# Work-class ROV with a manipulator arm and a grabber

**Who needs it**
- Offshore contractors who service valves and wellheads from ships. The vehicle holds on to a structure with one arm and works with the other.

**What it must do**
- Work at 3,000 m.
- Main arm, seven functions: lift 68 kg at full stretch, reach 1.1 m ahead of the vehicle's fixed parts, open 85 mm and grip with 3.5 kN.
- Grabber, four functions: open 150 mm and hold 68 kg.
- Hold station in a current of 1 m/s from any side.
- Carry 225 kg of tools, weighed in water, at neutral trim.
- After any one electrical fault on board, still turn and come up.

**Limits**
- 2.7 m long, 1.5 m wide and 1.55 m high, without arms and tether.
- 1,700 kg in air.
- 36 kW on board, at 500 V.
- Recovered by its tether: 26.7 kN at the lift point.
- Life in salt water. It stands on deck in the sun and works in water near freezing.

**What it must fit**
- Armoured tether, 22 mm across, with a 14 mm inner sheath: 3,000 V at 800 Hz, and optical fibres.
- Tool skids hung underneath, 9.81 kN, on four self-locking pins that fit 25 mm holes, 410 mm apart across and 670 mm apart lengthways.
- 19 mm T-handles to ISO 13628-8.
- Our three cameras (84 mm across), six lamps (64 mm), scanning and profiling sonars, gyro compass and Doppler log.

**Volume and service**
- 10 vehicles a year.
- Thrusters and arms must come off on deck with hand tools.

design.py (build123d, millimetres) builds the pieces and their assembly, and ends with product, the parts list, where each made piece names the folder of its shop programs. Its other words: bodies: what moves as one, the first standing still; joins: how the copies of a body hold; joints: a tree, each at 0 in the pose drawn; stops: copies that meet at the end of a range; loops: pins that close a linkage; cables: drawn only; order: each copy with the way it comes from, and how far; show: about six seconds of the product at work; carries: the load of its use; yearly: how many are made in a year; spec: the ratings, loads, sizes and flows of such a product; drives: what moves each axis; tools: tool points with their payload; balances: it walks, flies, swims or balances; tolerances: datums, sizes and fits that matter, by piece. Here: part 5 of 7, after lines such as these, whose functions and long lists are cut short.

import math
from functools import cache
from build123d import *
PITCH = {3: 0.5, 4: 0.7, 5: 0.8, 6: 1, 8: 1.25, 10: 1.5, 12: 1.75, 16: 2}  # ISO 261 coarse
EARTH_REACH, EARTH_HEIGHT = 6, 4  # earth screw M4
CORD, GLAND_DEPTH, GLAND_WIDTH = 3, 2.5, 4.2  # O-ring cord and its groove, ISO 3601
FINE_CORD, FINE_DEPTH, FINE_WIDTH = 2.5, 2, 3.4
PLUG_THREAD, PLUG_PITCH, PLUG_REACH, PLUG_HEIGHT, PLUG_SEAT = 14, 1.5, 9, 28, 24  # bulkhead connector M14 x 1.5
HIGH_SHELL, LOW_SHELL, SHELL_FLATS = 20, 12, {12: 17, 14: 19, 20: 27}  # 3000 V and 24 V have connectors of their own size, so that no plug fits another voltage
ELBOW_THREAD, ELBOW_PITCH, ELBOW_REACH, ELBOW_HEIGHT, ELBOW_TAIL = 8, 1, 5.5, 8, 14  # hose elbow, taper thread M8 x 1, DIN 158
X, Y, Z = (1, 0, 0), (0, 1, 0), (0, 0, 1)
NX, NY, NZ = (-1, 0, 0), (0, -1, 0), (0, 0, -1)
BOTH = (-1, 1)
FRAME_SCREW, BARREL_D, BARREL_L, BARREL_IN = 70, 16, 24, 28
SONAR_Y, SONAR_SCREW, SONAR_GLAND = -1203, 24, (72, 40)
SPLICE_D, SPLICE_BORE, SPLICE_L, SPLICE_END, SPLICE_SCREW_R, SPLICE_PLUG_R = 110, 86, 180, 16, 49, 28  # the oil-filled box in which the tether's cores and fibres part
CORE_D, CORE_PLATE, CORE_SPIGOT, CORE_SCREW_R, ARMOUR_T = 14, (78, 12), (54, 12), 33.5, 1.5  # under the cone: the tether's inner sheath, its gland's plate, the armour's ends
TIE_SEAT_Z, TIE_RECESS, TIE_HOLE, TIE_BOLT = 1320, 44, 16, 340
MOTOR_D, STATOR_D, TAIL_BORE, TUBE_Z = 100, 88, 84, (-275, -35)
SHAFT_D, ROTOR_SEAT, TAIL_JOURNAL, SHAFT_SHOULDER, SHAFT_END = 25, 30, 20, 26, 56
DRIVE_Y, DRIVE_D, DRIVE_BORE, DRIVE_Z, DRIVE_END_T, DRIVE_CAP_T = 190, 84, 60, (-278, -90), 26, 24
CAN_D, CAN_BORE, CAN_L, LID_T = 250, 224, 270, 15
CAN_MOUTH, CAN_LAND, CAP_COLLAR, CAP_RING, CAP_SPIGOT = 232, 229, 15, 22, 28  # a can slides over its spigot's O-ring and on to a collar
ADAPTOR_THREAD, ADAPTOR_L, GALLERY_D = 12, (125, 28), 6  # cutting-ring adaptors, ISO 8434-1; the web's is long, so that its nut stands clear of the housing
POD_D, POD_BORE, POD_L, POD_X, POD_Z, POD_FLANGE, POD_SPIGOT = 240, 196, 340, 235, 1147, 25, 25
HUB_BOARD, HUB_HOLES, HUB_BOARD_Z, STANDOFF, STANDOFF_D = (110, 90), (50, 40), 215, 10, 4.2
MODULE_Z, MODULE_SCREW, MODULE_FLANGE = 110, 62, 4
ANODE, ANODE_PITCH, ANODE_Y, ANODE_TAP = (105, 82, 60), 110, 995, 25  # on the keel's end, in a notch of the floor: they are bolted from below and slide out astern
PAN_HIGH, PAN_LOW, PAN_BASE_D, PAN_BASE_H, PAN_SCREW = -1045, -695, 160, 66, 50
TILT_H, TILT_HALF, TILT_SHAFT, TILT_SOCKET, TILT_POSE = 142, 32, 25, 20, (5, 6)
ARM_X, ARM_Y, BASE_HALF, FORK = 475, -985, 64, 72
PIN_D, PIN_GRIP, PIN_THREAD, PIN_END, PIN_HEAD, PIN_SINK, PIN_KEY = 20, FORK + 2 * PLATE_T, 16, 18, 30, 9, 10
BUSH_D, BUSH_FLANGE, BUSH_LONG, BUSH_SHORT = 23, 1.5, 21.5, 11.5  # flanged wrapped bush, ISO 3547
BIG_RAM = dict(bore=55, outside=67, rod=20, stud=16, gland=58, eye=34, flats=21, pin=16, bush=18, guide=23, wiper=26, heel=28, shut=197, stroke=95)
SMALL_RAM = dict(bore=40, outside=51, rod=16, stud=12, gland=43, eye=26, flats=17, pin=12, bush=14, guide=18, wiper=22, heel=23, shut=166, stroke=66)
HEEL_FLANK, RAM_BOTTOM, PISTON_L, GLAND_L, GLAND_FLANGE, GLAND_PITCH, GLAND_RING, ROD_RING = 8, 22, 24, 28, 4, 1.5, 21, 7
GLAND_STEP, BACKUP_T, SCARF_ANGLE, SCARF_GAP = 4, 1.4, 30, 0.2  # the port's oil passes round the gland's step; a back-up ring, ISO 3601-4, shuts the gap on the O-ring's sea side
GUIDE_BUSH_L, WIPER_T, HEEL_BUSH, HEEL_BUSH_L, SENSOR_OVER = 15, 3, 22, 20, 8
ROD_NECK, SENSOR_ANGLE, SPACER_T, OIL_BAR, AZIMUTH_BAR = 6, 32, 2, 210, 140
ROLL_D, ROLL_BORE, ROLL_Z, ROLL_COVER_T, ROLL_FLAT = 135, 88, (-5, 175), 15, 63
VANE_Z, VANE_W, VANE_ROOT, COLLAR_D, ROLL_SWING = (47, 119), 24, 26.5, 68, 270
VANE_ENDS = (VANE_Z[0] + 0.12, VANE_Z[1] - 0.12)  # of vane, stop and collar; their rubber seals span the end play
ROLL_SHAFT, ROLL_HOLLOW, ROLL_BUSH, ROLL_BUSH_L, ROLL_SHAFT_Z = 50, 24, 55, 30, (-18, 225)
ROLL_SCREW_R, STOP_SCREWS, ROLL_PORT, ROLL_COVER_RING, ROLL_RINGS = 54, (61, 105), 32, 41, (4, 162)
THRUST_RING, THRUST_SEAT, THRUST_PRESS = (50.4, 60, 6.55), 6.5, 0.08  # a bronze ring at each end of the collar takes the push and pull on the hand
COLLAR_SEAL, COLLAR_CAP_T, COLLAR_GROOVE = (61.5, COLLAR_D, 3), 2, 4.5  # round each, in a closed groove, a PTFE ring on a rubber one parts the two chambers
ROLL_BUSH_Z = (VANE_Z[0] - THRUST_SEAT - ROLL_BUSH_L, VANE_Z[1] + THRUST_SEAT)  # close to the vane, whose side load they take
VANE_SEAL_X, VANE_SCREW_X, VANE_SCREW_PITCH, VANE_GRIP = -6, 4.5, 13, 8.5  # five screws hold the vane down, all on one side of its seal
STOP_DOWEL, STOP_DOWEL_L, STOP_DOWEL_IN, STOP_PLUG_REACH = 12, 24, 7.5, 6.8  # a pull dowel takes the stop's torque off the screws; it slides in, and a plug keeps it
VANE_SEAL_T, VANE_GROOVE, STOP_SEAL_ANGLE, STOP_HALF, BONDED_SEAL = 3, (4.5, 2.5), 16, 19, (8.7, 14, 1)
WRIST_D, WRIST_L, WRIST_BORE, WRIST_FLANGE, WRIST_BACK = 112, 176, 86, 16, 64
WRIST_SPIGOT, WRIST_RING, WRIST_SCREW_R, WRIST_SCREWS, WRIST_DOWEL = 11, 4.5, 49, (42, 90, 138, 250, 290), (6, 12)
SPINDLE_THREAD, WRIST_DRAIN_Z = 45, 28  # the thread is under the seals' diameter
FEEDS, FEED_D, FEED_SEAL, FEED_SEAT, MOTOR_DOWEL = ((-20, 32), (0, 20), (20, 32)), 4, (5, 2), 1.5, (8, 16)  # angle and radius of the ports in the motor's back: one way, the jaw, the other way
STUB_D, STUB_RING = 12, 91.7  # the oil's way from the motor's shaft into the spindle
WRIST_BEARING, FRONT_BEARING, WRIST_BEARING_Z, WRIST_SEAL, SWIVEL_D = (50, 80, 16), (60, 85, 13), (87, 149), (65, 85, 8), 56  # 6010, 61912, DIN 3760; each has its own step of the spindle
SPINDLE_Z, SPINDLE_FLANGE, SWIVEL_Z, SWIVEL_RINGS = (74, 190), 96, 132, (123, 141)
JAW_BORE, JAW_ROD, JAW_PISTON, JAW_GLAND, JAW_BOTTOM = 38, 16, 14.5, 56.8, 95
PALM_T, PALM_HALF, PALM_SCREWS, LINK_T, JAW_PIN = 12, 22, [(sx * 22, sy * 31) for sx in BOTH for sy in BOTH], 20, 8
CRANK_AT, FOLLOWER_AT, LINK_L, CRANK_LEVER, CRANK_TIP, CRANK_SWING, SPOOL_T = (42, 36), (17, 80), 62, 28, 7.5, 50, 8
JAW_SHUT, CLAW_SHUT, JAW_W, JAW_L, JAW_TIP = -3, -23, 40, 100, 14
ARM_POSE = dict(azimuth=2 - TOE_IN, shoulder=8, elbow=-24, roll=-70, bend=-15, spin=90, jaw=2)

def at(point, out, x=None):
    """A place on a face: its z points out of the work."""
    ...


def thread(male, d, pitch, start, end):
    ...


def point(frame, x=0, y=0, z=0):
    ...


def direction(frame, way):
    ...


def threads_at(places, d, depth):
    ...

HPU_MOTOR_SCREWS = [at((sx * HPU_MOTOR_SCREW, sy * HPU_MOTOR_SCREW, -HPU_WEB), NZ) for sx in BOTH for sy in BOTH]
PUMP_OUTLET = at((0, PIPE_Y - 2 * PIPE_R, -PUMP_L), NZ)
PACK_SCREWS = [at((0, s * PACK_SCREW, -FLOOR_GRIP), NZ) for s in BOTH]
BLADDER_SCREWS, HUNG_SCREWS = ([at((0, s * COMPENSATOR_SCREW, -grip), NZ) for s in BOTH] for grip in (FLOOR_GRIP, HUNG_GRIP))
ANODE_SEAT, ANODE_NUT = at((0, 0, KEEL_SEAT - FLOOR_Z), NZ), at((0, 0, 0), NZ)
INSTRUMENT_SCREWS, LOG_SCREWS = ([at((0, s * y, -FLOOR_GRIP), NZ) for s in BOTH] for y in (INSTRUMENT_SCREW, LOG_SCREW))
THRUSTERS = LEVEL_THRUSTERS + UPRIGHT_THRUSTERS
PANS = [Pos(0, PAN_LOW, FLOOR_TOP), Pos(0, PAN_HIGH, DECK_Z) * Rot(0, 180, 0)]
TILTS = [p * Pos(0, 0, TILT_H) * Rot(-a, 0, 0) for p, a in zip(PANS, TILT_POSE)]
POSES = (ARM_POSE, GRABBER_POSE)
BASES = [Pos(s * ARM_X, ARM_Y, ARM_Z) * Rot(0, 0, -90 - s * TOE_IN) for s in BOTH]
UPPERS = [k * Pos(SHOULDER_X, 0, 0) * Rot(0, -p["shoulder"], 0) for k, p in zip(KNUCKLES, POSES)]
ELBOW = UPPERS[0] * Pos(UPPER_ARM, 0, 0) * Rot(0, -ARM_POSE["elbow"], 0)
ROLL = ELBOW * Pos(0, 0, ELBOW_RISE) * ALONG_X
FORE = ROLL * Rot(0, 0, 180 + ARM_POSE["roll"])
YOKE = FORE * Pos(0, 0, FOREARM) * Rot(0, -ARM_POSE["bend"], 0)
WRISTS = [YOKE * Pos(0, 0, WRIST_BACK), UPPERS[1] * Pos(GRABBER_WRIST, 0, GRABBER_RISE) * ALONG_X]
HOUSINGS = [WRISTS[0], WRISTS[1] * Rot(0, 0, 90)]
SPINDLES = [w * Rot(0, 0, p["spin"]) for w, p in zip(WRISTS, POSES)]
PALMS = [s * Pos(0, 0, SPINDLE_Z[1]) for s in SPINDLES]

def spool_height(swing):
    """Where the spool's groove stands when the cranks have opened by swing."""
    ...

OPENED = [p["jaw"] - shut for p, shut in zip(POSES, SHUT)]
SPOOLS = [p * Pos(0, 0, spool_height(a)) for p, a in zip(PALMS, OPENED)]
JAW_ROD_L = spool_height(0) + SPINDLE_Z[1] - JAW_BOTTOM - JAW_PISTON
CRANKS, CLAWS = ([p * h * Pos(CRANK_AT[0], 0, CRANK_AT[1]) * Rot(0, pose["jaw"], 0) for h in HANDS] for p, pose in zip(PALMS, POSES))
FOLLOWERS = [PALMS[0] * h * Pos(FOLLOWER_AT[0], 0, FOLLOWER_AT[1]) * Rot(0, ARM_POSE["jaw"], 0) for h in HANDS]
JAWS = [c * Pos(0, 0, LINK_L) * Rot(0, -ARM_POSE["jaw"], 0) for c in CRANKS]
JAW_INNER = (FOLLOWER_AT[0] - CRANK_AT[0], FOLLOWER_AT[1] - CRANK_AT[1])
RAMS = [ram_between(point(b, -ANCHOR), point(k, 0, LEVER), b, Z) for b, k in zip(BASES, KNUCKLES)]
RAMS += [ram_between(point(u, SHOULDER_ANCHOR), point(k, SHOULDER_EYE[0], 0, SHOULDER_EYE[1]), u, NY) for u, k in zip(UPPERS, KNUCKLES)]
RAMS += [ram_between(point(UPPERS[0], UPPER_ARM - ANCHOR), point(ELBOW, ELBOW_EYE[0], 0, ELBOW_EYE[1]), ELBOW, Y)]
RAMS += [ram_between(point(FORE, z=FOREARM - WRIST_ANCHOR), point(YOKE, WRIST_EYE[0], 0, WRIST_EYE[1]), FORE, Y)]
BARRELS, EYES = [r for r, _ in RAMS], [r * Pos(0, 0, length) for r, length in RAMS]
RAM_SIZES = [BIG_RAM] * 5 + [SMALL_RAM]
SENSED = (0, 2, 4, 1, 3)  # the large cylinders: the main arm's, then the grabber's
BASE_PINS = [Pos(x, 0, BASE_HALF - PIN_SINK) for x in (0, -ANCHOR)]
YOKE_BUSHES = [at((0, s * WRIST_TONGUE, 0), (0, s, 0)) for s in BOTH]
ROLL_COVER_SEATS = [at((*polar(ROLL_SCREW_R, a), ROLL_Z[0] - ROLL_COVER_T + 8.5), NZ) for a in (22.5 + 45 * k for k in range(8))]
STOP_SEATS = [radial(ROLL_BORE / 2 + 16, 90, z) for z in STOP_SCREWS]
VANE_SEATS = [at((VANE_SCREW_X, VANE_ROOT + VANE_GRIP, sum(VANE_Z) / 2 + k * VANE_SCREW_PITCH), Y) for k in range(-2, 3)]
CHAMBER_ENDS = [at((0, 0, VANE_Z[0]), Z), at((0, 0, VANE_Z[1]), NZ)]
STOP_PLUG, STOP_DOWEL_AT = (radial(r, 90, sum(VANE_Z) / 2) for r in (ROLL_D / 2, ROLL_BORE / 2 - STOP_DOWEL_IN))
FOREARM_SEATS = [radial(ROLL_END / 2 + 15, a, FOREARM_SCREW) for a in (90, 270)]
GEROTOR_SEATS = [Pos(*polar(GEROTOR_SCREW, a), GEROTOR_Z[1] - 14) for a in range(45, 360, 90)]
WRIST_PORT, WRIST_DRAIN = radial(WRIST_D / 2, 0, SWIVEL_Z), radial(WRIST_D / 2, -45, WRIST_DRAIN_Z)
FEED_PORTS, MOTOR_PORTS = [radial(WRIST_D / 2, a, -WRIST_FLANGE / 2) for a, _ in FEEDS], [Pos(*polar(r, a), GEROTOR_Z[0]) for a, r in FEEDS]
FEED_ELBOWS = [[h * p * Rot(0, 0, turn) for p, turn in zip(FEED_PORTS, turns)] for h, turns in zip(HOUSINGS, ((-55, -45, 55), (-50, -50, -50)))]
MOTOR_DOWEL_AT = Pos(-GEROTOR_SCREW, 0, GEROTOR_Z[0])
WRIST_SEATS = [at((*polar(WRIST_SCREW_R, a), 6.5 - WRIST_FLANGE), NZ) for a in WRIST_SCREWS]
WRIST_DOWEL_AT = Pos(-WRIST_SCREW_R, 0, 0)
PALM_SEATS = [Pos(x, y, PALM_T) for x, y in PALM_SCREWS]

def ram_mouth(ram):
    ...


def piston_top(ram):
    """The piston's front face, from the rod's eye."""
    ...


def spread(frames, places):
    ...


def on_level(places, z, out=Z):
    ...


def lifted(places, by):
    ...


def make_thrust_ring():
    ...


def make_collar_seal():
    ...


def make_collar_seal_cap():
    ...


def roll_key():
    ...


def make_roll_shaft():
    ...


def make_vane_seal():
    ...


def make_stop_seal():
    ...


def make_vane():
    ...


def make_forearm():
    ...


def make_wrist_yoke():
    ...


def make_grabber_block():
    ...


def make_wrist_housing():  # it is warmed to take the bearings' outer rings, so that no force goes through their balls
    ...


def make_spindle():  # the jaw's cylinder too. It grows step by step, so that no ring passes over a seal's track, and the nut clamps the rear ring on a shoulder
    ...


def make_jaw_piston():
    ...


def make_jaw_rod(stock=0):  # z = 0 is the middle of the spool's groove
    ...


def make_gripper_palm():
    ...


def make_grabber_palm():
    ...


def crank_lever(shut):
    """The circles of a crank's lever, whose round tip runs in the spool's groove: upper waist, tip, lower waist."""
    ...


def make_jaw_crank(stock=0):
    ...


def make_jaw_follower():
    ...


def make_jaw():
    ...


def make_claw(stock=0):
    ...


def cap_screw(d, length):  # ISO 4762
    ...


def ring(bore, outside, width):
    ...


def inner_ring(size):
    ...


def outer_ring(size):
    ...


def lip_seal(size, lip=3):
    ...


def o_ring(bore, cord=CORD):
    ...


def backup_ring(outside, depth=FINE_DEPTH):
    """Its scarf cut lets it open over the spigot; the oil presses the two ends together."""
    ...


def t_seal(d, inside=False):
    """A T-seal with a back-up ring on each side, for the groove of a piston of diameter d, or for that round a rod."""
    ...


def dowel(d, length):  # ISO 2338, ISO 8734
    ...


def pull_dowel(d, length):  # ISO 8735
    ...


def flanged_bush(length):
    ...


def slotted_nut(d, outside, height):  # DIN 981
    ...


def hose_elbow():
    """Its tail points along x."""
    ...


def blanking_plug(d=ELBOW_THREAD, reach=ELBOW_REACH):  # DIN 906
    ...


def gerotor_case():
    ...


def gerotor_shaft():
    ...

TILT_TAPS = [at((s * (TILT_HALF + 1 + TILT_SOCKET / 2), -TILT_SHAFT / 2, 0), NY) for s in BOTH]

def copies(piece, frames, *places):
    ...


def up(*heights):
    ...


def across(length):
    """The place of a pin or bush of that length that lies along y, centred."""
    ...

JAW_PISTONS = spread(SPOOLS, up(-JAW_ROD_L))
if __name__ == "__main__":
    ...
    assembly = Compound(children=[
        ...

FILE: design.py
        *copies(ring(*BONDED_SEAL), [ROLL], *lifted(STOP_SEATS, -BONDED_SEAL[2])),  # Bonded seal
        ROLL * Rot(0, 0, STOP_SEAL_ANGLE) * make_stop_seal(),  # Stop seal-1
        FORE * Pos(VANE_SEAL_X, 0, 0) * make_vane_seal(),  # Vane seal-1
        FORE * make_roll_shaft(),  # Roll shaft-1
        FORE * make_vane(),  # Vane-1
        *copies(cap_screw(6, 16), [FORE], *VANE_SEATS),  # Vane screw
        *copies(ring(ROLL_SHAFT + 0.06, ROLL_BUSH, ROLL_BUSH_L), [ROLL], *up(*ROLL_BUSH_Z)),  # Roll bush
        *copies(make_thrust_ring(), spread([ROLL], CHAMBER_ENDS), *up(-THRUST_SEAT)),  # Thrust ring
        *copies(make_collar_seal(), spread([ROLL], CHAMBER_ENDS), *up(-COLLAR_GROOVE)),  # Collar seal
        *copies(make_collar_seal_cap(), spread([ROLL], CHAMBER_ENDS), *up(VANE_ENDS[0] - VANE_Z[0] - COLLAR_CAP_T)),  # Collar seal cap
        ROLL * STOP_DOWEL_AT * pull_dowel(STOP_DOWEL, STOP_DOWEL_L),  # Stop dowel-1
        ROLL * STOP_PLUG * blanking_plug(PLUG_THREAD, STOP_PLUG_REACH),  # Stop plug-1
        FORE * roll_key(),  # Roll key-1
        *copies(o_ring(ROLL_BORE - 5), [ROLL], *up(ROLL_COVER_RING)),  # Roll cover seal
        *copies(backup_ring(ROLL_BORE, GLAND_DEPTH), [ROLL], *up(ROLL_COVER_RING - GLAND_WIDTH / 2 - BACKUP_T)),  # Roll cover back-up ring
        *copies(t_seal(ROLL_SHAFT, True), [ROLL], *up(*ROLL_RINGS)),  # Roll shaft seal
        *copies(ring(ROLL_SHAFT + 1, 69.9, 7.5), [ROLL], *up(ROLL_Z[0] - ROLL_COVER_T + 0.5)),  # Roll sensor
        FORE * make_forearm(),  # Forearm-1
        *copies(cap_screw(12, 25), [FORE], *FOREARM_SEATS),  # Forearm screw
        YOKE * make_wrist_yoke(),  # Wrist yoke-1
        *copies(flanged_bush(BUSH_SHORT), [YOKE], *YOKE_BUSHES),  # Yoke bush
        WRISTS[1] * make_grabber_block(),  # Grabber block-1
        *copies(make_wrist_housing(), HOUSINGS),  # Wrist housing
        *copies(o_ring(WRIST_BORE - 5), WRISTS, *up(WRIST_RING)),  # Wrist O-ring
        *copies(cap_screw(6, 25), HOUSINGS, *WRIST_SEATS),  # Wrist screw
        *copies(dowel(*WRIST_DOWEL), HOUSINGS, WRIST_DOWEL_AT * Pos(0, 0, -WRIST_DOWEL[1] / 2)),  # Wrist dowel
        *copies(hose_elbow(), HOUSINGS, WRIST_DRAIN),  # Drain elbow
        *copies(hose_elbow(), sum(FEED_ELBOWS, [])),  # Feed elbow
        *copies(o_ring(*FEED_SEAL), spread(HOUSINGS, MOTOR_PORTS), *up(-FEED_SEAT / 2)),  # Feed seal
        *copies(dowel(*MOTOR_DOWEL), HOUSINGS, MOTOR_DOWEL_AT * Pos(0, 0, -MOTOR_DOWEL[1] / 2)),  # Motor dowel
        *copies(gerotor_case(), HOUSINGS),  # Gerotor motor
        *copies(gerotor_shaft(), SPINDLES),  # Gerotor shaft
        *copies(o_ring(STUB_D - 4, FINE_CORD), SPINDLES, *up(STUB_RING)),  # Stub seal
        *copies(backup_ring(STUB_D), SPINDLES, *up(STUB_RING - FINE_WIDTH / 2 - BACKUP_T)),  # Stub back-up ring
        *copies(cap_screw(8, 60), WRISTS, *GEROTOR_SEATS),  # Gerotor screw
        *copies(make_spindle(), SPINDLES),  # Spindle
        *copies(inner_ring(WRIST_BEARING), WRISTS, *up(WRIST_BEARING_Z[0])),  # Wrist bearing inner
        *copies(outer_ring(WRIST_BEARING), WRISTS, *up(WRIST_BEARING_Z[0])),  # Wrist bearing outer
        *copies(inner_ring(FRONT_BEARING), WRISTS, *up(WRIST_BEARING_Z[1])),  # Front bearing inner
        *copies(outer_ring(FRONT_BEARING), WRISTS, *up(WRIST_BEARING_Z[1])),  # Front bearing outer
        *copies(slotted_nut(SPINDLE_THREAD, 65, 10), SPINDLES, at((0, 0, WRIST_BEARING_Z[0]), NZ)),  # Spindle nut
        *copies(lip_seal(WRIST_SEAL), WRISTS, *up(WRIST_L - WRIST_SEAL[2])),  # Wrist seal
        *copies(t_seal(SWIVEL_D, True), WRISTS, *up(*SWIVEL_RINGS)),  # Swivel seal
        *copies(make_jaw_piston(), JAW_PISTONS),  # Grip piston
        *copies(make_jaw_rod(), SPOOLS),  # Grip rod
        *copies(t_seal(JAW_BORE), JAW_PISTONS, *up(1 - JAW_PISTON / 2)),  # Grip piston seal
        *copies(o_ring(JAW_BORE - 4, FINE_CORD), PALMS, *up(12 - JAW_GLAND)),  # Palm seal
        *copies(backup_ring(JAW_BORE), PALMS, *up(12 - JAW_GLAND + FINE_WIDTH / 2)),  # Palm back-up ring
        *copies(t_seal(JAW_ROD, True), PALMS, *up(22 - JAW_GLAND)),  # Grip rod seal
        PALMS[0] * make_gripper_palm(),  # Gripper palm-1
        PALMS[1] * make_grabber_palm(),  # Grabber palm-1
        *copies(cap_screw(8, 20), PALMS, *PALM_SEATS),  # Palm screw
        *copies(make_jaw_crank(), CRANKS),  # Crank
        *copies(make_jaw_follower(), FOLLOWERS),  # Follower
        *copies(make_jaw(), JAWS),  # Jaw
        *copies(make_claw(), CLAWS),  # Claw finger
        *copies(dowel(JAW_PIN, 40), CRANKS + FOLLOWERS + CLAWS + JAWS + spread(JAWS, [Pos(JAW_INNER[0], 0, JAW_INNER[1])]), across(40)),  # Link pin
    ])


# ---------------------------------------------------------------- the product
def made(folder, material, finish, **more):
    return {"folder": folder, "material": material, "finish": finish, **more}


def unit(name, grams, finish, material="aluminium 6061-T6", **more):
    return {"bought": name, "grams": grams, "finish": finish, "material": material, **more}


def steel(name):
    return {"bought": name, "finish": "stainless steel", "material": "stainless steel 316"}


def seal(bore, cord=CORD):
    return {"bought": f"ORING {bore:g}x{cord:g}", "material": "rubber NBR"}


def backed_seal(kind, d):
    return {"bought": f"{kind} T-seal {d:g} with two anti-extrusion rings, 350 bar", "material": "rubber NBR"}


def backup(outside, depth=FINE_DEPTH):
    return {"bought": f"scarf-cut PTFE back-up ring {outside - 2 * depth:g} x {outside} x {BACKUP_T}", "finish": WHITE, "material": "PTFE", "flexible": True}


def wiper(ram):
    return {"bought": f"press-in rod wiper {ram['rod']} x {ram['wiper']} x {WIPER_T}", "material": "rubber NBR"}


def bush(name):
    return steel(f"wrapped plain bush, PTFE on a stainless back, ISO 3547, {name}")


def hard_pin(size):
    return {"bought": f"hardened dowel pin ISO 8734 C1, {size}", "finish": "stainless steel", "material": HARD}


def plug(name, grams=70, d=PLUG_THREAD):
    return unit(name, grams, "stainless steel", STAINLESS, threads=[thread(True, d, PLUG_PITCH, 0, -PLUG_REACH)])


def ram_pieces(name, folder, ram):
    mouth, top = ram_mouth(ram), piston_top(ram)
    return {f"{name} barrel": made(f"{folder}barrel", ALUMINIUM, DARK, threads=[thread(False, ram["gland"], GLAND_PITCH, mouth, mouth - 13)]),
            f"{name} gland": made(f"{folder}gland", ALUMINIUM, DARK, threads=[thread(True, ram["gland"], GLAND_PITCH, -3, -12.5)]),
            f"{name} piston": made(f"{folder}piston", BRONZE, "bronze", threads=[thread(False, ram["stud"], PITCH[ram["stud"]], 0, -PISTON_L)]),
            f"{name} rod": made(f"{folder}rod", HARD, "stainless steel", threads=[thread(True, ram["stud"], PITCH[ram["stud"]], top - 3.5, top - PISTON_L + 2)])}


ALUMINIUM, STAINLESS, BRONZE, ACETAL = "aluminium 6061-T6", "stainless steel 316", "phosphor bronze", "acetal (POM)"
HARD = "stainless steel 420"
GREY, PALE, WHITE, YELLOW, BLACK_PLASTIC = "#85858f plastic", "#a9b3ba plastic", "#f0f0f0 plastic", "#ffd800 paint", "#151515 plastic"
BLACK, BLUE, DARK, GREY_METAL = "#17171a anodised", "#4f7fa3 anodised", "#2b333b anodised", "#9aa5ad anodised"
THRUSTER_MOTOR = "frameless brushless motor 88 x 145, 500 V 4 kW, 30 N m at 1200 rpm, oil-cooled, with Hall sensor encoder"
PAN_TILT = "oil-filled pan and tilt actuator 24 V, 35 N m, worm gearbox, with encoders"
GEROTOR = "short hydraulic gerotor motor 70 cm3, 210 bar, 205 N m, manifold-mounted, with a separate drive shaft and a through port"
LAMP, CAMERA = "subsea LED lamp 24 V 50 W, 3000 m", "subsea camera 24 V 5 W, 3000 m"
SCANNER, PROFILER = "scanning sonar 24 V 10 W, 3000 m", "profiling sonar 24 V 10 W, 3000 m"
TAPER_THREAD = [thread(True, ELBOW_THREAD, ELBOW_PITCH, 0, -ELBOW_REACH)]
ELBOW_FITTING = unit("swivel hose elbow M8x1 taper, 210 bar", 20, "stainless steel", STAINLESS, threads=TAPER_THREAD)
HIGH_VOLTAGE_PLUG = plug("subsea bulkhead connector M20 with keyed plug, 3300 V 10 A, two poles and a leading earth pin", 160, HIGH_SHELL)
LOW_VOLTAGE_PLUG = plug("subsea bulkhead connector M12 with keyed plug, 60 V 5 A", 50, LOW_SHELL)
TIE = {**steel(f"long socket-head tie bolt, 12 x {TIE_BOLT}"), "threads": [thread(True, 12, PITCH[12], 40 - TIE_BOLT, -TIE_BOLT)]}
EARTH_SCREW = {**steel("earth screw M4 with ring lug and serrated lock washer"), "threads": [thread(True, 4, PITCH[4], 0, -EARTH_REACH)]}
WASHED = {"Saddle screw": "ISO7089 M8", "Duct screw": "ISO7089 M8", "Compensator screw": "ISO7089 M10", "Floor screw": "ISO7089 M10", "High stem screw": "ISO7089 M10", "Pan screw": "ISO7089 M10",
          "Saddle bolt": "ISO7089 M12", "Cradle screw": "ISO7089 M6", "Stand bolt": "wide washer ISO 7093 M12", "Lid screw": "wide washer ISO 7093 M6",
          "Skid screw": "ISO7089 M10", "Belly bolt": "wide washer ISO 7093 M12", "Wing bolt": "wide washer ISO 7093 M12", "Flank bolt": "wide washer ISO 7093 M12"}  # heads that bear on plastic
# Screws are A4-80. Threads in metal get thread lock, but for those of the acrylic lids, which the gaskets keep tight; pressed dowels get retaining compound.
SCREWS = {"Bracket screw": "M10x50", "Keel bolt": "M12x90", "Head bolt": "M12x65", "Anode bolt": "M10x40", "Trim bolt": "M10x65",
          "Skid screw": "M10x50", "Stern lead bolt": "M10x50", "Payload lead bolt": "M10x50", "Belly bolt": "M12x120", "Wing bolt": "M12x70", "Termination screw": "M6x60", "Gland plate screw": "M5x20", "Wrist screw": "M6x25",
          "Saddle screw": "M8x30", "Nose screw": "M8x16", "Duct screw": "M8x50", "Foot screw": "M10x55", "Short foot screw": "M10x45", "Drive cap screw": "M5x30", "Node screw": "M3x30", "Stand bolt": "M12x50",
          "Transformer bolt": "M12x200", "Tank screw": "M10x90", "Pump motor screw": "M10x40", "Pump screw": "M10x35", "Pump foot bolt": "M12x130", "Floor screw": "M10x50", "Compensator screw": "M10x35",
          "Pod screw": "M8x30", "Chassis screw": "M6x12", "Module screw": "M4x12", "Hub screw": "M3x8", "Saddle bolt": "M12x220", "Lid screw": "M6x35", "Fuse screw": "M6x12", "Manifold screw": "M6x50",
          "Sonar screw": "M8x50", "High stem screw": "M10x40", "Pan screw": "M10x35", "Cradle screw": "M6x25", "Pinch screw": "M6x30", "Base bolt": "M12x90", "Cover screw": "M5x70",
          "Elbow screw": "M10x60", "Roll screw": "M8x25", "Vane screw": "M6x16", "Forearm screw": "M12x25", "Gerotor screw": "M8x60", "Palm screw": "M8x20"}
SUNK_SCREWS = {"Grille screw": "M8x60", "Frame screw": f"M10x{FRAME_SCREW}", "Bar screw": "M8x60", "Box screw": "M8x40", "Low stem screw": "M10x50", "Stay screw": "M6x25", "Can screw": "M5x25", "Collar screw": "M5x20"}

PIECES = {
    **{name: steel("ISO4762 " + size) for name, size in SCREWS.items()},
    **{name: steel("ISO10642 " + size) for name, size in SUNK_SCREWS.items()},
    **{f"{name} washer": steel(size) for name, size in WASHED.items()},
    **{f"{name} earth screw": EARTH_SCREW for name in ("Termination", "Thruster", "Can", "Pod", "Box")},
    "Floor sleeve": made("floor_sleeve", STAINLESS, "stainless steel"), "Deck sleeve": made("deck_sleeve", STAINLESS, "stainless steel"),
    "Socket resin": unit("socketing resin for the tether's armour, poured", 80, "grey plastic", "resin"),
    "Starboard plate": made("starboard_plate", "PP", GREY), "Port plate": made("port_plate", "PP", GREY), "Grille": made("grille", "PP", GREY),
    "Fore floor": made("fore_floor", "PP", PALE), "Aft floor": made("aft_floor", "PP", PALE),
    "Fore deck": made("fore_deck", "PP", BLACK_PLASTIC), "Aft deck": made("aft_deck", "PP", BLACK_PLASTIC),
    **{name: {**steel(f"slotted barrel nut M{d}, {BARREL_D} x {BARREL_L}"), "threads": [thread(False, d, PITCH[d], -BARREL_D / 2, BARREL_D / 2)]} for name, d in (("Grille nut", 8), ("Barrel nut", 10))},
    "Front bar": made("front_bar", "PP", WHITE), "Bar bracket": made("bar_bracket", ALUMINIUM, BLACK),
    "Lift post": made("lift_post", ALUMINIUM, GREY_METAL), "Keel frame": made("keel_frame", ALUMINIUM, GREY_METAL),
    "Starboard skid": made("starboard_skid", "PP", PALE), "Port skid": made("port_skid", "PP", PALE),
    "Head frame": made("head_frame", ALUMINIUM, GREY_METAL), "Anode": unit("bolt-on zinc anode 3 kg with a tapped steel core", 3300, "zinc", "zinc", threads=threads_at([ANODE_NUT], 10, ANODE_TAP)),
    "Termination": made("termination", STAINLESS, "stainless steel"), "Termination box": made("termination_box", ALUMINIUM, BLACK),
    "Termination O-ring": seal(SPLICE_BORE - 5), "Termination fitting": ELBOW_FITTING, "Termination connector": HIGH_VOLTAGE_PLUG,
    "Core splice": unit("moulded polyurethane splice, two 3300 V cores to the back of a bulkhead connector", 5, BLACK_PLASTIC, "TPU"),
    "Gland plate": made("gland_plate", STAINLESS, "stainless steel"), "Gland plate O-ring": seal(CORE_SPIGOT[0] - 5),
    "Core gland": plug(f"subsea cable gland M20x1.5 with two seals, for a {CORE_D} mm sheath, 3000 m", 110, HIGH_SHELL),
    "Fibre connector": plug("subsea optical bulkhead connector M14 with keyed plug, one single-mode fibre, 3000 m"),
    "Bend restrictor": unit("moulded tether bend restrictor, 22 mm", 120, "#e8d23c plastic", "TPU"),
    "Fore starboard float": made("fore_starboard_float", "foam", YELLOW), "Fore port float": made("fore_port_float", "foam", YELLOW),
    "Aft starboard float": made("aft_starboard_float", "foam", YELLOW), "Aft port float": made("aft_port_float", "foam", YELLOW), "Float hatch": made("float_hatch", "foam", YELLOW),
    "Fore belly float": made("fore_belly_float", "foam", "black paint"), "Aft belly float": made("aft_belly_float", "foam", "black paint"), "Wing float": made("wing_float", "foam", "black paint"),
    "Flank float": made("flank_float", "foam", "black paint"), "Flank bolt": TIE, "Float bolt": TIE, "Float washer": steel("wide washer ISO 7093 M12"),
    "Trim lead": unit("lead trim weight 5 kg", 5200, "#55585e paint", "lead"), "Stern lead": unit("lead trim weight 15 kg", 14700, "#55585e paint", "lead"),
    "Payload lead": unit("lead trim weight 25 kg", 25100, "#55585e paint", "lead"),

    "Motor tube": made("motor_tube", ALUMINIUM, BLACK), "Motor nose": made("motor_nose", ALUMINIUM, BLACK), "Motor tail": made("motor_tail", ALUMINIUM, BLACK),
    "Thruster stator": unit(THRUSTER_MOTOR, 3700, "copper", "electrical steel M270-35A"), "Thruster rotor": unit(THRUSTER_MOTOR, 2300, "steel", "electrical steel M270-35A"),
    "Propeller shaft": made("propeller_shaft", STAINLESS, "stainless steel", threads=[thread(True, 16, PITCH[16], SHAFT_SHOULDER + 4, SHAFT_END)]),
    "Nose bearing inner": steel("double-row angular contact ball bearing 3005, 25 x 47 x 16"), "Nose bearing outer": steel("double-row angular contact ball bearing 3005, 25 x 47 x 16"),
    "Tail bearing inner": {"bought": "BEARING 6004"}, "Tail bearing outer": {"bought": "BEARING 6004"},
    "Shaft seal": unit("rotary shaft pressure seal with a dirt lip, 25 x 40 x 7, 5 bar at 1500 rpm", 8, "black rubber", "rubber FKM"),
    "Seal sleeve": steel("shaft sleeve 22 x 25 x 15, ceramic-coated and plunge-ground"),
    "Nose O-ring": seal(STATOR_D - 5), "Tail O-ring": seal(TAIL_BORE - 5), "Drive O-ring": seal(DRIVE_BORE - 5),
    "Drive pin": steel("ISO2338 8x50"), "Propeller nut": steel("ISO7040 M16"),
    "Propeller": made("propeller", "PA12", BLACK_PLASTIC), "Duct": made("duct", "PP", BLACK_PLASTIC),
    "Stay": made("stay", "PP", BLACK_PLASTIC), "Pylon": made("pylon", "PP", BLACK_PLASTIC),
    "Drive tube": made("drive_tube", ALUMINIUM, BLACK), "Drive cap": made("drive_cap", ALUMINIUM, BLACK),
    "Servo drive": unit("brushless servo drive module 500 V 12 A, 24 A peak", 160, "aluminium"),
    "Node board": made("node_board", "FR4", "green"),
    "Thruster connector": plug("subsea bulkhead connector M14 with keyed plug, 600 V 25 A"),
    "Inlet connector": plug("subsea bulkhead connector M14 with a long neck and keyed plug, 600 V 25 A"),
    "Thruster fitting": ELBOW_FITTING, "Thruster stand": made("thruster_stand", ALUMINIUM, BLACK), "Stand sleeve": made("stand_sleeve", STAINLESS, "stainless steel"),
    "Foot sleeve": made("foot_sleeve", STAINLESS, "stainless steel"), "Short foot sleeve": made("short_foot_sleeve", STAINLESS, "stainless steel"),
    "Foot strip": made("foot_strip", STAINLESS, "stainless steel"), "Nut strip": made("nut_strip", STAINLESS, "stainless steel"),

    "Can": made("can", ALUMINIUM, BLACK), "Can base": made("can_base", ALUMINIUM, BLACK), "Pump housing": made("pump_housing", ALUMINIUM, BLACK),
    "Can lid": made("can_lid", ALUMINIUM, BLACK), "Power unit lid": made("power_unit_lid", ALUMINIUM, BLACK), "Can end": made("can_end", ALUMINIUM, BLACK),
    "Lid O-ring": seal(CAN_BORE - 5), "Can O-ring": seal(CAN_LAND - 5), "Can fitting": ELBOW_FITTING,
    "Primary connector": HIGH_VOLTAGE_PLUG, "Can connector": plug("subsea bulkhead connector M14 with keyed plug, 600 V 50 A"), "Logic connector": LOW_VOLTAGE_PLUG,
    "Bleed plug": {**steel("taper plug DIN 906, M8x1"), "threads": TAPER_THREAD},
    "Bleed elbow": unit("bleed elbow M8x1 taper, with a sealing cap", 20, "stainless steel", STAINLESS, threads=TAPER_THREAD),
    "Transformer": unit("oil-immersed toroidal transformer with rectifier, 3000 V 800 Hz to 500 V DC, 22 kW", 46000, "copper", "electrical steel M270-35A"),
    "Pump motor": unit("oil-immersed brushless motor with drive, 500 V 6 kW", 17000, "steel", threads=threads_at(on_level(HPU_MOTOR_SCREWS, 0, NZ), 10, 20)),
    "Pump": unit("axial piston pump with filter and relief valve, 15 L/min at 210 bar", 6500, "steel", "ductile iron",
                 threads=[thread(False, ADAPTOR_THREAD, PLUG_PITCH, point(PUMP_OUTLET), point(PUMP_OUTLET, z=-12))]),
    "Pump adaptor": plug("cutting-ring stud coupling ISO 8434-1, L8 x M12x1.5, 315 bar", 45, ADAPTOR_THREAD),
    "Web adaptor": plug("cutting-ring stud coupling ISO 8434-1 with a long body, L8 x M12x1.5, 315 bar", 215, ADAPTOR_THREAD),
    "Pressure pipe": made("pressure_pipe", STAINLESS, "stainless steel"),
    "Pump coupling": plug("hydraulic hose coupling M14x1.5 with a long neck, 210 bar"), "Pump foot": made("pump_foot", "PP", BLACK_PLASTIC),
    "Valve pack": unit("oil-compensated solenoid valve pack, 7 stations with lock valves, port reliefs, hose couplings and sensor sockets, RS-485, 24 V 20 W, 210 bar", 9500, BLACK, threads=threads_at(on_level(PACK_SCREWS, 0, NZ), 10, 20)),
    "Compensator": unit("spring-loaded oil compensator 1.2 L, 0.7 bar, with level rod", 3300, "#2c2b28 plastic", ACETAL, threads=threads_at(on_level(BLADDER_SCREWS, 0, NZ), 10, 18)),
    "Thruster compensator": unit("spring-loaded oil compensator 1.2 L, 0.7 bar, with level rod and 4-20 mA level sensor", 3400, "#2c2b28 plastic", ACETAL, threads=threads_at(on_level(BLADDER_SCREWS, 0, NZ), 10, 18)),
    "Oil manifold": unit("oil manifold with one inlet and four self-sealing hose couplings", 260, BLACK),

    "Gyro compass": unit("fibre-optic gyro compass with depth gauge, 24 V 12 W, 3000 m", 14000, BLACK, "titanium grade 2", threads=threads_at(on_level(INSTRUMENT_SCREWS, 0, NZ), 10, 18)),
    "Altimeter": unit("Doppler log and altimeter, 24 V 10 W, 3000 m", 9000, BLACK, "titanium grade 2", threads=threads_at(on_level(LOG_SCREWS, 0, NZ), 10, 18)),

    "Pod tube": made("pod_tube", ALUMINIUM, BLACK), "Pod connector cap": made("pod_connector_cap", ALUMINIUM, BLACK), "Pod blank cap": made("pod_blank_cap", ALUMINIUM, BLACK),
    "Pod O-ring": seal(POD_BORE - 5), "Pod inlet connector": plug("subsea bulkhead connector M14 with keyed plug, 600 V 25 A"), "Pod connector": LOW_VOLTAGE_PLUG,
    "Pod relief valve": plug("subsea pressure relief valve M14 with a vacuum test port, opens at 0.7 bar, 6000 m", 42),
    "Pod chassis": made("pod_chassis", "aluminium 5052-H32", "aluminium"), "Hub board": made("hub_board", "FR4", "green"), "Standoff": {"bought": f"STANDOFF M3x{STANDOFF}"},
    "Converter": unit("DC converter module 500 V to 24 V 600 W", 700, "aluminium"),
    "Multiplexer": unit("fibre multiplexer for video, Ethernet and serial lines, 24 V 15 W", 800, "aluminium", threads=threads_at([Pos(s * MODULE_SCREW, 0, MODULE_FLANGE) for s in BOTH], 4, MODULE_FLANGE)),
    "Pod saddle": made("pod_saddle", "PP", BLACK_PLASTIC),
    "Junction box": made("junction_box", ALUMINIUM, BLACK), "Box gasket": made("box_gasket", "rubber NBR", "black rubber"), "Box lid": made("box_lid", "acrylic", "smoked clear"),
    "Fuse module": unit("oil-immersed fuse and contactor module with ground-fault monitor, 500 V 50 A, 5 switched ways and one unswitched", 1900, BLACK_PLASTIC, "PBT-GF30"),
    "Box connector": plug("subsea bulkhead connector M14 with keyed plug, 600 V 50 A"), "Box coupling": plug("oil hose coupling M14x1.5"), "Box fitting": ELBOW_FITTING,

    "Scanning sonar": unit(SCANNER, 2600, BLACK, threads=threads_at([at((0, s * SONAR_SCREW, 0), NZ) for s in BOTH], 8, 18)), "Scanning sonar head": unit(SCANNER, 900, BLACK_PLASTIC, ACETAL),
    "Profiling sonar": unit(PROFILER, 2000, BLACK, threads=threads_at([at((0, s * SONAR_SCREW, 0), NZ) for s in BOTH], 8, 18)), "Profiling sonar boot": unit(PROFILER, 400, "#2d3f96 plastic", ACETAL),
    "Lamp stem": made("lamp_stem", ACETAL, BLACK_PLASTIC), "Twin cradle": made("twin_cradle", ACETAL, WHITE),
    "Lamp cradle": made("lamp_cradle", ACETAL, WHITE), "Camera cradle": made("camera_cradle", ACETAL, WHITE),
    "Lamp": unit(LAMP, 900, BLACK), "Lamp glass": unit(LAMP, 70, "#d8fff8 plastic", "glass"),
    "Camera": unit(CAMERA, 1700, "#dcdcdc anodised"), "Camera bezel": unit(CAMERA, 150, BLACK_PLASTIC, ACETAL), "Camera glass": unit(CAMERA, 160, "clear", "glass"),
    "Pan base": unit(PAN_TILT, 3200, "#45443e anodised", threads=threads_at([at((s * PAN_SCREW, 0, 0), NZ) for s in BOTH], 10, 20)),
    "Pan head": unit(PAN_TILT, 2200, "#45443e anodised"), "Tilt shaft": unit(PAN_TILT, 400, "stainless steel", STAINLESS, threads=threads_at(TILT_TAPS, 6, TILT_SHAFT)),

    "Arm base": made("arm_base", ALUMINIUM, BLUE, threads=[thread(False, PIN_THREAD, 2, point(b, z=-PIN_GRIP - 1), point(b, z=PIN_SINK - 2 * BASE_HALF)) for b in BASE_PINS]),
    "Hose guide": made("hose_guide", STAINLESS, "black paint"), "Knuckle": made("knuckle", ALUMINIUM, BLUE),
    "Pivot bush": bush("flanged 20 x 23 x 21.5"), "Yoke bush": bush("flanged 20 x 23 x 11.5"), "Eye bush": bush("16 x 18 x 20"), "Wrist eye bush": bush("12 x 14 x 15"), "Roll bush": bush("50 x 55 x 30"),
    "Heel bush": bush("20 x 22 x 20"),
    "Pivot pin": made("pivot_pin", HARD, "stainless steel", threads=[thread(True, PIN_THREAD, 2, -PIN_GRIP - 3, -PIN_GRIP - PIN_END)]),
    "Pivot nut": {**steel("all-metal lock nut ISO 7042 M16"), "threads": [thread(False, PIN_THREAD, 2, 0, 16.4)]},
    "Anchor spacer": made("anchor_spacer", ACETAL, BLACK_PLASTIC),
    "Upper arm plate": made("upper_arm_plate", ALUMINIUM, DARK), "Grabber plate": made("grabber_plate", ALUMINIUM, DARK),
    "Upper arm cover": made("upper_arm_cover", "aluminium 6063-T6", BLUE), "Grabber cover": made("grabber_cover", "aluminium 6063-T6", BLUE),
    **ram_pieces("Cylinder", "", BIG_RAM), **ram_pieces("Wrist cylinder", "wrist_", SMALL_RAM),
    "Gland seal": seal(BIG_RAM["bore"] - 4, FINE_CORD), "Rod seal": backed_seal("rod", BIG_RAM["rod"]), "Piston seal": backed_seal("piston", BIG_RAM["bore"]),
    "Gland back-up ring": backup(BIG_RAM["bore"]), "Guide bush": bush("20 x 23 x 15"), "Wiper": wiper(BIG_RAM),
    "Wrist gland seal": seal(SMALL_RAM["bore"] - 4, FINE_CORD), "Wrist rod seal": backed_seal("rod", SMALL_RAM["rod"]), "Wrist piston seal": backed_seal("piston", SMALL_RAM["bore"]),
    "Wrist gland back-up ring": backup(SMALL_RAM["bore"]), "Wrist guide bush": bush("16 x 18 x 15"), "Wrist wiper": wiper(SMALL_RAM),
    "Eye pin": hard_pin("16 x 65"), "Wrist eye pin": hard_pin("12 x 40"), "Link pin": hard_pin("8 x 40"),
    "Stroke sensor": unit("clip-on magnetic position sensor (absolute encoder) for a 67 barrel, titanium case", 60, "titanium", "titanium grade 2"),
    "Wrist stroke sensor": unit("clip-on magnetic position sensor (absolute encoder) for a 51 barrel, titanium case", 45, "titanium", "titanium grade 2"),
    "Roll sensor": unit("magnetic ring position sensor (absolute encoder) 51 x 70, titanium case", 60, "titanium", "titanium grade 2"),
    "Piston magnet": unit("ring magnet 43 x 51 x 4", 18, "steel", "magnet"), "Wrist piston magnet": unit("ring magnet 28 x 36 x 4", 12, "steel", "magnet"),
    "Hose elbow": ELBOW_FITTING,
    "Elbow bracket": made("elbow_bracket", ALUMINIUM, BLUE), "Roll housing": made("roll_housing", ALUMINIUM, BLUE), "Roll cover": made("roll_cover", ALUMINIUM, BLUE),
    "Roll shaft": made("roll_shaft", STAINLESS, "stainless steel"), "Vane": made("vane", BRONZE, "bronze"), "Vane stop": made("vane_stop", BRONZE, "bronze"),
    "Vane seal": made("vane_seal", "rubber NBR", "black rubber"), "Stop seal": made("stop_seal", "rubber NBR", "black rubber"), "Bonded seal": steel("bonded sealing washer M8, stainless with an NBR lip"),

    "Stub back-up ring": backup(STUB_D), "Palm back-up ring": backup(JAW_BORE), "Roll cover back-up ring": backup(ROLL_BORE, GLAND_DEPTH),
    "Stub seal": seal(STUB_D - 4, FINE_CORD), "Roll cover seal": seal(ROLL_BORE - 5), "Roll shaft seal": backed_seal("rod", ROLL_SHAFT),
    "Collar seal": made("collar_seal", "rubber NBR", "black rubber"), "Collar seal cap": made("collar_seal_cap", "PTFE", WHITE), "Thrust ring": made("thrust_ring", BRONZE, "bronze"),
    "Stop dowel": {"bought": f"hardened pull dowel with a tapped end, ISO 8735 C1, {STOP_DOWEL} x {STOP_DOWEL_L}", "finish": "stainless steel", "material": HARD}, "Roll key": steel("parallel key DIN 6885 A, 14 x 9 x 40"),
    "Stop plug": {**steel("taper plug DIN 906, M14x1.5"), "threads": [thread(True, PLUG_THREAD, PLUG_PITCH, 0, -STOP_PLUG_REACH)]},
    "Forearm": made("forearm", ALUMINIUM, BLUE),
    "Wrist yoke": made("wrist_yoke", ALUMINIUM, BLUE), "Grabber block": made("grabber_block", ALUMINIUM, BLUE), "Wrist housing": made("wrist_housing", ALUMINIUM, BLUE),
    "Wrist dowel": steel("ISO2338 6x12"), "Motor dowel": hard_pin("8 x 16"), "Drain elbow": ELBOW_FITTING,
    "Wrist O-ring": seal(WRIST_BORE - 5), "Feed elbow": ELBOW_FITTING, "Feed seal": seal(*FEED_SEAL),
    "Gerotor motor": unit(GEROTOR, 1900, "steel", "ductile iron"), "Gerotor shaft": unit(GEROTOR, 250, "steel", "alloy steel 42CrMo4"),
    "Spindle": made("spindle", STAINLESS, "stainless steel", threads=[thread(True, SPINDLE_THREAD, 1.5, SPINDLE_Z[0], WRIST_BEARING_Z[0] - 1.5)]),
    "Wrist bearing inner": steel("ball bearing 6010, 50 x 80 x 16"), "Wrist bearing outer": steel("ball bearing 6010, 50 x 80 x 16"),
    "Front bearing inner": steel("ball bearing 61912, 60 x 85 x 13"), "Front bearing outer": steel("ball bearing 61912, 60 x 85 x 13"),
    "Spindle nut": {**steel("slotted lock nut DIN 981 KM9"), "threads": [thread(False, SPINDLE_THREAD, 1.5, 0, 10)]},
    "Wrist seal": unit("rotary shaft pressure seal with a dirt lip, 65 x 85 x 8, 5 bar", 27, "black rubber", "rubber FKM"), "Swivel seal": backed_seal("rod", SWIVEL_D),
    "Grip piston": made("grip_piston", BRONZE, "bronze", threads=[thread(False, 12, PITCH[12], 0, -JAW_PISTON)]),
    "Grip rod": made("grip_rod", HARD, "stainless steel", threads=[thread(True, 12, PITCH[12], -JAW_ROD_L - 3.5, 1 - JAW_ROD_L - JAW_PISTON)]),
    "Grip piston seal": backed_seal("piston", JAW_BORE), "Palm seal": seal(JAW_BORE - 4, FINE_CORD), "Grip rod seal": backed_seal("rod", JAW_ROD),
    "Gripper palm": made("gripper_palm", STAINLESS, "stainless steel"), "Grabber palm": made("grabber_palm", ALUMINIUM, BLUE),
    "Crank": made("crank", HARD, "stainless steel"), "Follower": made("follower", STAINLESS, "stainless steel"),
    "Jaw": made("jaw", STAINLESS, "stainless steel"), "Claw finger": made("claw", HARD, "stainless steel"),
}


def of(piece, *numbers):
    """Copies of a piece, counted from 0."""
    return [f"{piece}-{n + 1}" for n in numbers or [0]]


def share(piece, k, each):
    """The copies of a piece that belong to unit k, when each unit has that many."""
    return of(piece, *range(k * each, (k + 1) * each))


def kit(k, *pieces):
    return [f"{piece}-{k + 1}" for piece in pieces]


def ram_part(k, part):
    """A part of cylinder k: the two azimuths, the two shoulders, the elbow, the wrist."""
    return f"{part}-{k + 1}" if k < 5 else f"Wrist {part.lower()}-1"


def sensing(k, part):
    return [f"{part}-{SENSED.index(k) + 1}"] if k in SENSED else [ram_part(k, part)] if k == 5 else []


ARMS, RAM_NAMES = ("arm", "grabber"), ("arm azimuth", "grabber azimuth", "arm shoulder", "grabber shoulder", "arm elbow", "wrist bend")
RAM_ON, RAM_MOVES = ("frame", "frame", "upper arm", "grabber boom", "upper arm", "forearm"), ("arm knuckle", "grabber knuckle", "arm knuckle", "grabber knuckle", "elbow", "wrist")
THRUSTER_NAMES = ("fore starboard", "fore port", "aft starboard", "aft port", "vertical starboard", "vertical port", "vertical aft")
HEADS, PALM_NAMES, HAND_NAMES = ("low", "high"), ("Gripper palm-1", "Grabber palm-1"), ("first", "second")


def wrist_case(k):
    return (kit(k, "Wrist housing", "Wrist O-ring", "Gerotor motor", "Motor dowel", "Wrist seal", "Wrist dowel", "Drain elbow", "Wrist bearing outer", "Front bearing outer") + of("Hose elbow", 14 + k)
            + share("Feed elbow", k, len(FEEDS)) + share("Feed seal", k, len(FEEDS)) + share("Wrist screw", k, len(WRIST_SCREWS)) + share("Gerotor screw", k, 4) + share("Swivel seal", k, 2))


def instrument(kind, k):
    return kit(k, "Lamp", "Lamp glass") if kind == "lamp" else kit(k, "Camera", "Camera bezel", "Camera glass")


BODIES = {
    "frame": ["Fore floor-1"],
    **{f"{name} propeller": kit(k, "Propeller", "Propeller shaft", "Thruster rotor", "Nose bearing inner", "Tail bearing inner", "Seal sleeve", "Drive pin", "Propeller nut") for k, name in enumerate(THRUSTER_NAMES)},
    **{f"{name} camera head": of("Pan head", k) for k, name in enumerate(HEADS)},
    "low cameras": ["Tilt shaft-1", "Twin cradle-1", "Camera cradle-1", *of("Cradle screw", 0, 1), *of("Cradle screw washer", 0, 1), *of("Pinch screw", 4, 6, 7), *instrument("camera", 0), *instrument("camera", 1), *instrument("lamp", 4)],
    "high cameras": ["Tilt shaft-2", "Lamp cradle-1", "Camera cradle-2", *of("Cradle screw", 2, 3), *of("Cradle screw washer", 2, 3), *of("Pinch screw", 5, 8), *instrument("camera", 2), *instrument("lamp", 5)],
    **{f"{name} knuckle": of("Knuckle", k) + share("Pivot bush", k, 4) + of("Eye pin", k, k + 2) for k, name in enumerate(ARMS)},
    "upper arm": ["Upper arm cover-1", *of("Upper arm plate", 0, 1), *share("Cover screw", 0, 6), *share("Pivot pin", 1, 4), *share("Pivot nut", 0, 4), *of("Anchor spacer", 4, 5, 8, 9)],
    "elbow": [*kit(0, "Elbow bracket", "Roll housing", "Roll cover", "Vane stop", "Stop seal", "Roll cover seal", "Roll cover back-up ring", "Roll sensor", "Stop dowel", "Stop plug"), *of("Collar seal", 0, 1), *of("Bonded seal", 0, 1), *of("Pivot bush", 8, 9), "Eye pin-5", *share("Elbow screw", 0, 4),
              *share("Roll screw", 0, len(ROLL_COVER_SEATS + STOP_SEATS)), *of("Thrust ring", 0, 1), *of("Collar seal cap", 0, 1), *of("Roll bush", 0, 1), *of("Roll shaft seal", 0, 1), *of("Hose elbow", 12, 13)],
    "forearm": [*kit(0, "Forearm", "Roll shaft", "Roll key", "Vane", "Vane seal"), *share("Vane screw", 0, len(VANE_SEATS)), *of("Forearm screw", 0, 1), *of("Pivot pin", 8, 9), *of("Pivot nut", 4, 5)],
    "wrist": ["Wrist yoke-1", "Wrist eye pin-1", *of("Yoke bush", 0, 1), *wrist_case(0)],
    "grabber boom": ["Grabber cover-1", "Grabber block-1", *of("Grabber plate", 0, 1), *of("Cover screw", 6, 7, 8, 9), *of("Pivot pin", 10, 11, 12, 13), *of("Pivot nut", 6, 7, 8, 9),
                     *of("Anchor spacer", 6, 7), *wrist_case(1)],
    **{f"{name} hand": [PALM_NAMES[k], *kit(k, "Spindle", "Spindle nut", "Gerotor shaft", "Stub seal", "Stub back-up ring", "Palm seal", "Palm back-up ring", "Grip rod seal", "Wrist bearing inner", "Front bearing inner"), *share("Palm screw", k, 4),
                        *of("Link pin", *((0, 1, 2, 3), (4, 5))[k])] for k, name in enumerate(ARMS)},
    **{f"{name} grip piston": kit(k, "Grip rod", "Grip piston", "Grip piston seal") for k, name in enumerate(ARMS)},
    **{f"{hand} {body}": copies_of for k, hand in enumerate(HAND_NAMES)
       for body, copies_of in (("crank", of("Crank", k)), ("follower", of("Follower", k)), ("jaw", of("Jaw", k) + of("Link pin", 6 + k, 8 + k)), ("claw", of("Claw finger", k)))},
    **{f"{name} barrel": [ram_part(k, p) for p in ("Cylinder barrel", "Cylinder gland", "Gland seal", "Gland back-up ring", "Rod seal", "Guide bush", "Wiper")] + sensing(k, "Stroke sensor")
       + share("Hose elbow", k, 2) + share("Heel bush", k, 2) for k, name in enumerate(RAM_NAMES)},
    **{f"{name} rod": [ram_part(k, p) for p in ("Cylinder rod", "Cylinder piston", "Piston seal", "Eye bush")] + sensing(k, "Piston magnet") for k, name in enumerate(RAM_NAMES)},
}


def joint(name, on, moves, frame, axis, span=None, drawn=0, kind="hinge"):
    held = {"holds_by": [ram_part(RAM_NAMES.index(name), p) for p in ("Cylinder barrel", "Piston seal")]} if name in RAM_NAMES else {}
    return {"name": name, "type": kind, "on": on, "moves": moves, "at": point(frame), "axis": direction(frame, axis), **({"range": [round(v - drawn, 2) for v in span]} if span else {}), **held}


GRIP_STROKE = (spool_height(0), spool_height(CRANK_SWING))
JOINTS = [
    *[joint(f"{name} thruster", "frame", f"{name} propeller", t, Z) for name, t in zip(THRUSTER_NAMES, THRUSTERS)],
    *[joint(f"{name} pan", "frame", f"{name} camera head", p, Z, (-90, 90)) for name, p in zip(HEADS, PANS)],
    *[joint(f"{name} tilt", f"{name} camera head", f"{name} cameras", t, NX, (-30, 60), a) for name, t, a in zip(HEADS, TILTS, TILT_POSE)],
    *[joint(f"{name} azimuth", "frame", f"{name} knuckle", b, Z, (-60, 60), p["azimuth"]) for name, b, p in zip(ARMS, BASES, POSES)],
    *[joint(f"{name} shoulder", f"{name} knuckle", link, u, NY, (-30, 90), p["shoulder"]) for name, link, u, p in zip(ARMS, RAM_ON[2:], UPPERS, POSES)],
    joint("arm elbow", "upper arm", "elbow", ELBOW, NY, (-120, 0), ARM_POSE["elbow"]),
    joint("forearm roll", "elbow", "forearm", FORE * Pos(0, 0, ROLL_Z[1]), Z, (-ROLL_SWING / 2, ROLL_SWING / 2), ARM_POSE["roll"]),
    joint("wrist bend", "forearm", "wrist", YOKE, NY, (-60, 60), ARM_POSE["bend"]),
    *[joint(f"{name} wrist spin", link, f"{name} hand", w * Pos(0, 0, SWIVEL_Z), Z) for name, link, w in zip(ARMS, ("wrist", "grabber boom"), WRISTS)],
    *[joint(f"{name} grip", f"{name} hand", f"{name} grip piston", s, Z, GRIP_STROKE, spool_height(a), "slide") for name, s, a in zip(ARMS, SPOOLS, OPENED)],
    *[j for k, hand in enumerate(HAND_NAMES) for j in (
        joint(f"{hand} crank pivot", "arm hand", f"{hand} crank", CRANKS[k], Y), joint(f"{hand} follower pivot", "arm hand", f"{hand} follower", FOLLOWERS[k], Y),
        joint(f"{hand} jaw pivot", f"{hand} crank", f"{hand} jaw", JAWS[k], Y), joint(f"{hand} claw pivot", "grabber hand", f"{hand} claw", CLAWS[k], Y))],
    *[j for k, name in enumerate(RAM_NAMES) for j in (
        joint(f"{name} anchor", RAM_ON[k], f"{name} barrel", BARRELS[k], Y),
        joint(f"{name} stroke", f"{name} barrel", f"{name} rod", BARRELS[k], Z, (0, RAM_SIZES[k]["stroke"]), RAMS[k][1] - RAM_SIZES[k]["shut"], "slide"))],
]


STOPS = [{"joint": "wrist bend", "at": -60 - ARM_POSE["bend"], "between": [ram_part(5, "Cylinder piston"), ram_part(5, "Cylinder barrel")]}]


def spool_loop(arm, link, frame, palm_frame, shut):
    tip = crank_lever(shut)[1]
    return {"type": "slot", "between": [f"{arm} grip piston", link], "at": point(frame, tip[0], 0, tip[1]), "axis": direction(frame, Y), "along": direction(palm_frame, X)}


LOOPS = [
    *[{"between": [f"{name} rod", RAM_MOVES[k]], "at": point(EYES[k]), "axis": direction(EYES[k], Y)} for k, name in enumerate(RAM_NAMES)],
    *[loop for k, hand in enumerate(HAND_NAMES) for loop in (
        spool_loop("arm", f"{hand} crank", CRANKS[k], PALMS[0], JAW_SHUT), spool_loop("grabber", f"{hand} claw", CLAWS[k], PALMS[1], CLAW_SHUT),
        {"between": [f"{hand} follower", f"{hand} jaw"], "at": point(FOLLOWERS[k], z=LINK_L), "axis": direction(FOLLOWERS[k], Y)})],
]


def drive(name, by, rated, peak, speed, **more):
    return {"joint": name, "by": by, "rated": rated, "peak": peak, "speed": speed, **more}


def thrust(bore, rod=0, bar=OIL_BAR):
    return int(round(bar / 10 * math.pi / 4 * (bore ** 2 - rod ** 2), -2))


DRIVE_LIST = [
    *[drive(f"{name} thruster", kit(k, "Thruster stator", "Thruster rotor"), 30, 45, 7200) for k, name in enumerate(THRUSTER_NAMES)],
    *[drive(f"{name} pan", kit(k, "Pan base", "Pan head"), 35, 50, 20, brake=True) for k, name in enumerate(HEADS)],
    *[drive(f"{name} tilt", kit(k, "Pan head", "Tilt shaft"), 35, 50, 20, brake=True) for k, name in enumerate(HEADS)],
    # rated: the oil on the rod side of the piston, which is the side that lifts the shoulders; peak: on its full face, the other way only. Port reliefs keep the azimuths to their own pressure
    *[drive(f"{name} stroke", [ram_part(k, "Cylinder barrel"), ram_part(k, "Cylinder piston")], thrust(ram["bore"], ram["rod"], bar), thrust(ram["bore"], 0, bar), 30)
      for k, (name, ram, bar) in enumerate(zip(RAM_NAMES, RAM_SIZES, [AZIMUTH_BAR] * 2 + [OIL_BAR] * 4))],
    drive("forearm roll", ["Vane stop-1", "Vane-1"], 400, 435, 60),
    *[drive(f"{name} wrist spin", kit(k, "Gerotor motor", "Gerotor shaft"), 205, 230, 210) for k, name in enumerate(ARMS)],
    *[drive(f"{name} grip", kit(k, "Spindle", "Grip piston"), thrust(JAW_BORE, JAW_ROD), thrust(JAW_BORE), 24) for k, name in enumerate(ARMS)],
]

JOINS = [
    ["Bend restrictor-1", "Termination-1", "glue"], ["Socket resin-1", "Termination-1", "glue"],
    *[[*kit(k, "Core splice", "Termination connector"), "glue"] for k in range(2)],
    *[[*kit(k, a, b), how] for k in range(len(THRUSTERS)) for a, b, how in (
        ("Thruster stator", "Motor tube", "glue"), ("Thruster rotor", "Propeller shaft", "glue"), ("Nose bearing inner", "Propeller shaft", "press"), ("Tail bearing inner", "Propeller shaft", "press"),
        ("Nose bearing outer", "Motor nose", "press"), ("Tail bearing outer", "Motor tail", "press"), ("Shaft seal", "Motor nose", "press"), ("Drive pin", "Propeller shaft", "press"),
        ("Seal sleeve", "Propeller shaft", "glue"))],
    *[[c, f"Pod chassis-{k + 1}", "press"] for k in range(2) for c in share("Standoff", k, 4)],
    *[[c, f"Pod tube-{k + 1}", "clamp"] for k in range(2) for c in share("Pod saddle", k, 2)],
    *[[f"Lamp-{k + 1}", holder, "clamp"] for k, holder in enumerate(share("Lamp stem", 0, 4) + ["Twin cradle-1", "Lamp cradle-1"])],
    *[[f"Camera-{k + 1}", holder, "clamp"] for k, holder in enumerate(["Twin cradle-1", "Camera cradle-1", "Camera cradle-2"])],
    *[[*kit(k, "Hose guide", "Arm base"), "glue"] for k in range(2)],
    *[[c, f"Knuckle-{k + 1}", "press"] for k in range(2) for c in share("Pivot bush", k, 4) + of("Eye pin", k, k + 2)],
    *[[c, "Elbow bracket-1", "press"] for c in of("Pivot bush", 8, 9) + ["Eye pin-5"]],
    *[[c, "Wrist yoke-1", "press"] for c in of("Yoke bush", 0, 1) + ["Wrist eye pin-1"]],
    *[[ram_part(k, "Eye bush"), ram_part(k, "Cylinder rod"), "press"] for k in range(6)],
    *[[ram_part(k, part), ram_part(k, "Cylinder gland"), "press"] for k in range(6) for part in ("Guide bush", "Wiper")],
    *[[c, ram_part(k, "Cylinder barrel"), "press"] for k in range(6) for c in share("Heel bush", k, 2)],
    *[[c, ram_part(k, "Cylinder barrel"), "clamp"] for k in range(6) for c in sensing(k, "Stroke sensor")],
    *[[c, ram_part(k, "Cylinder piston"), "glue"] for k in range(6) for c in sensing(k, "Piston magnet")],
    ["Roll bush-1", "Roll cover-1", "press"], ["Roll bush-2", "Roll housing-1", "press"], ["Roll sensor-1", "Roll cover-1", "glue"], ["Thrust ring-1", "Roll cover-1", "press"], ["Thrust ring-2", "Roll housing-1", "press"],
    *[[c, f"Wrist housing-{k + 1}", "press"] for k in range(2) for c in kit(k, "Wrist bearing outer", "Front bearing outer", "Wrist seal")],
    *[[c, f"Spindle-{k + 1}", "press"] for k in range(2) for c in kit(k, "Wrist bearing inner", "Front bearing inner")],
    *[[c, cap, "press"] for k, cap in enumerate(("Wrist yoke-1", "Grabber block-1")) for c in kit(k, "Wrist dowel", "Motor dowel")],
    ["Pressure pipe-1", "Web adaptor-1", "crimp"], ["Pressure pipe-1", "Pump adaptor-1", "crimp"],  # the cutting rings bite into it
    *[[c, holder, "press"] for holder, pins in zip((*PALM_NAMES, "Jaw-1", "Jaw-2"), ((0, 1, 2, 3), (4, 5), (6, 8), (7, 9))) for c in of("Link pin", *pins)],
]
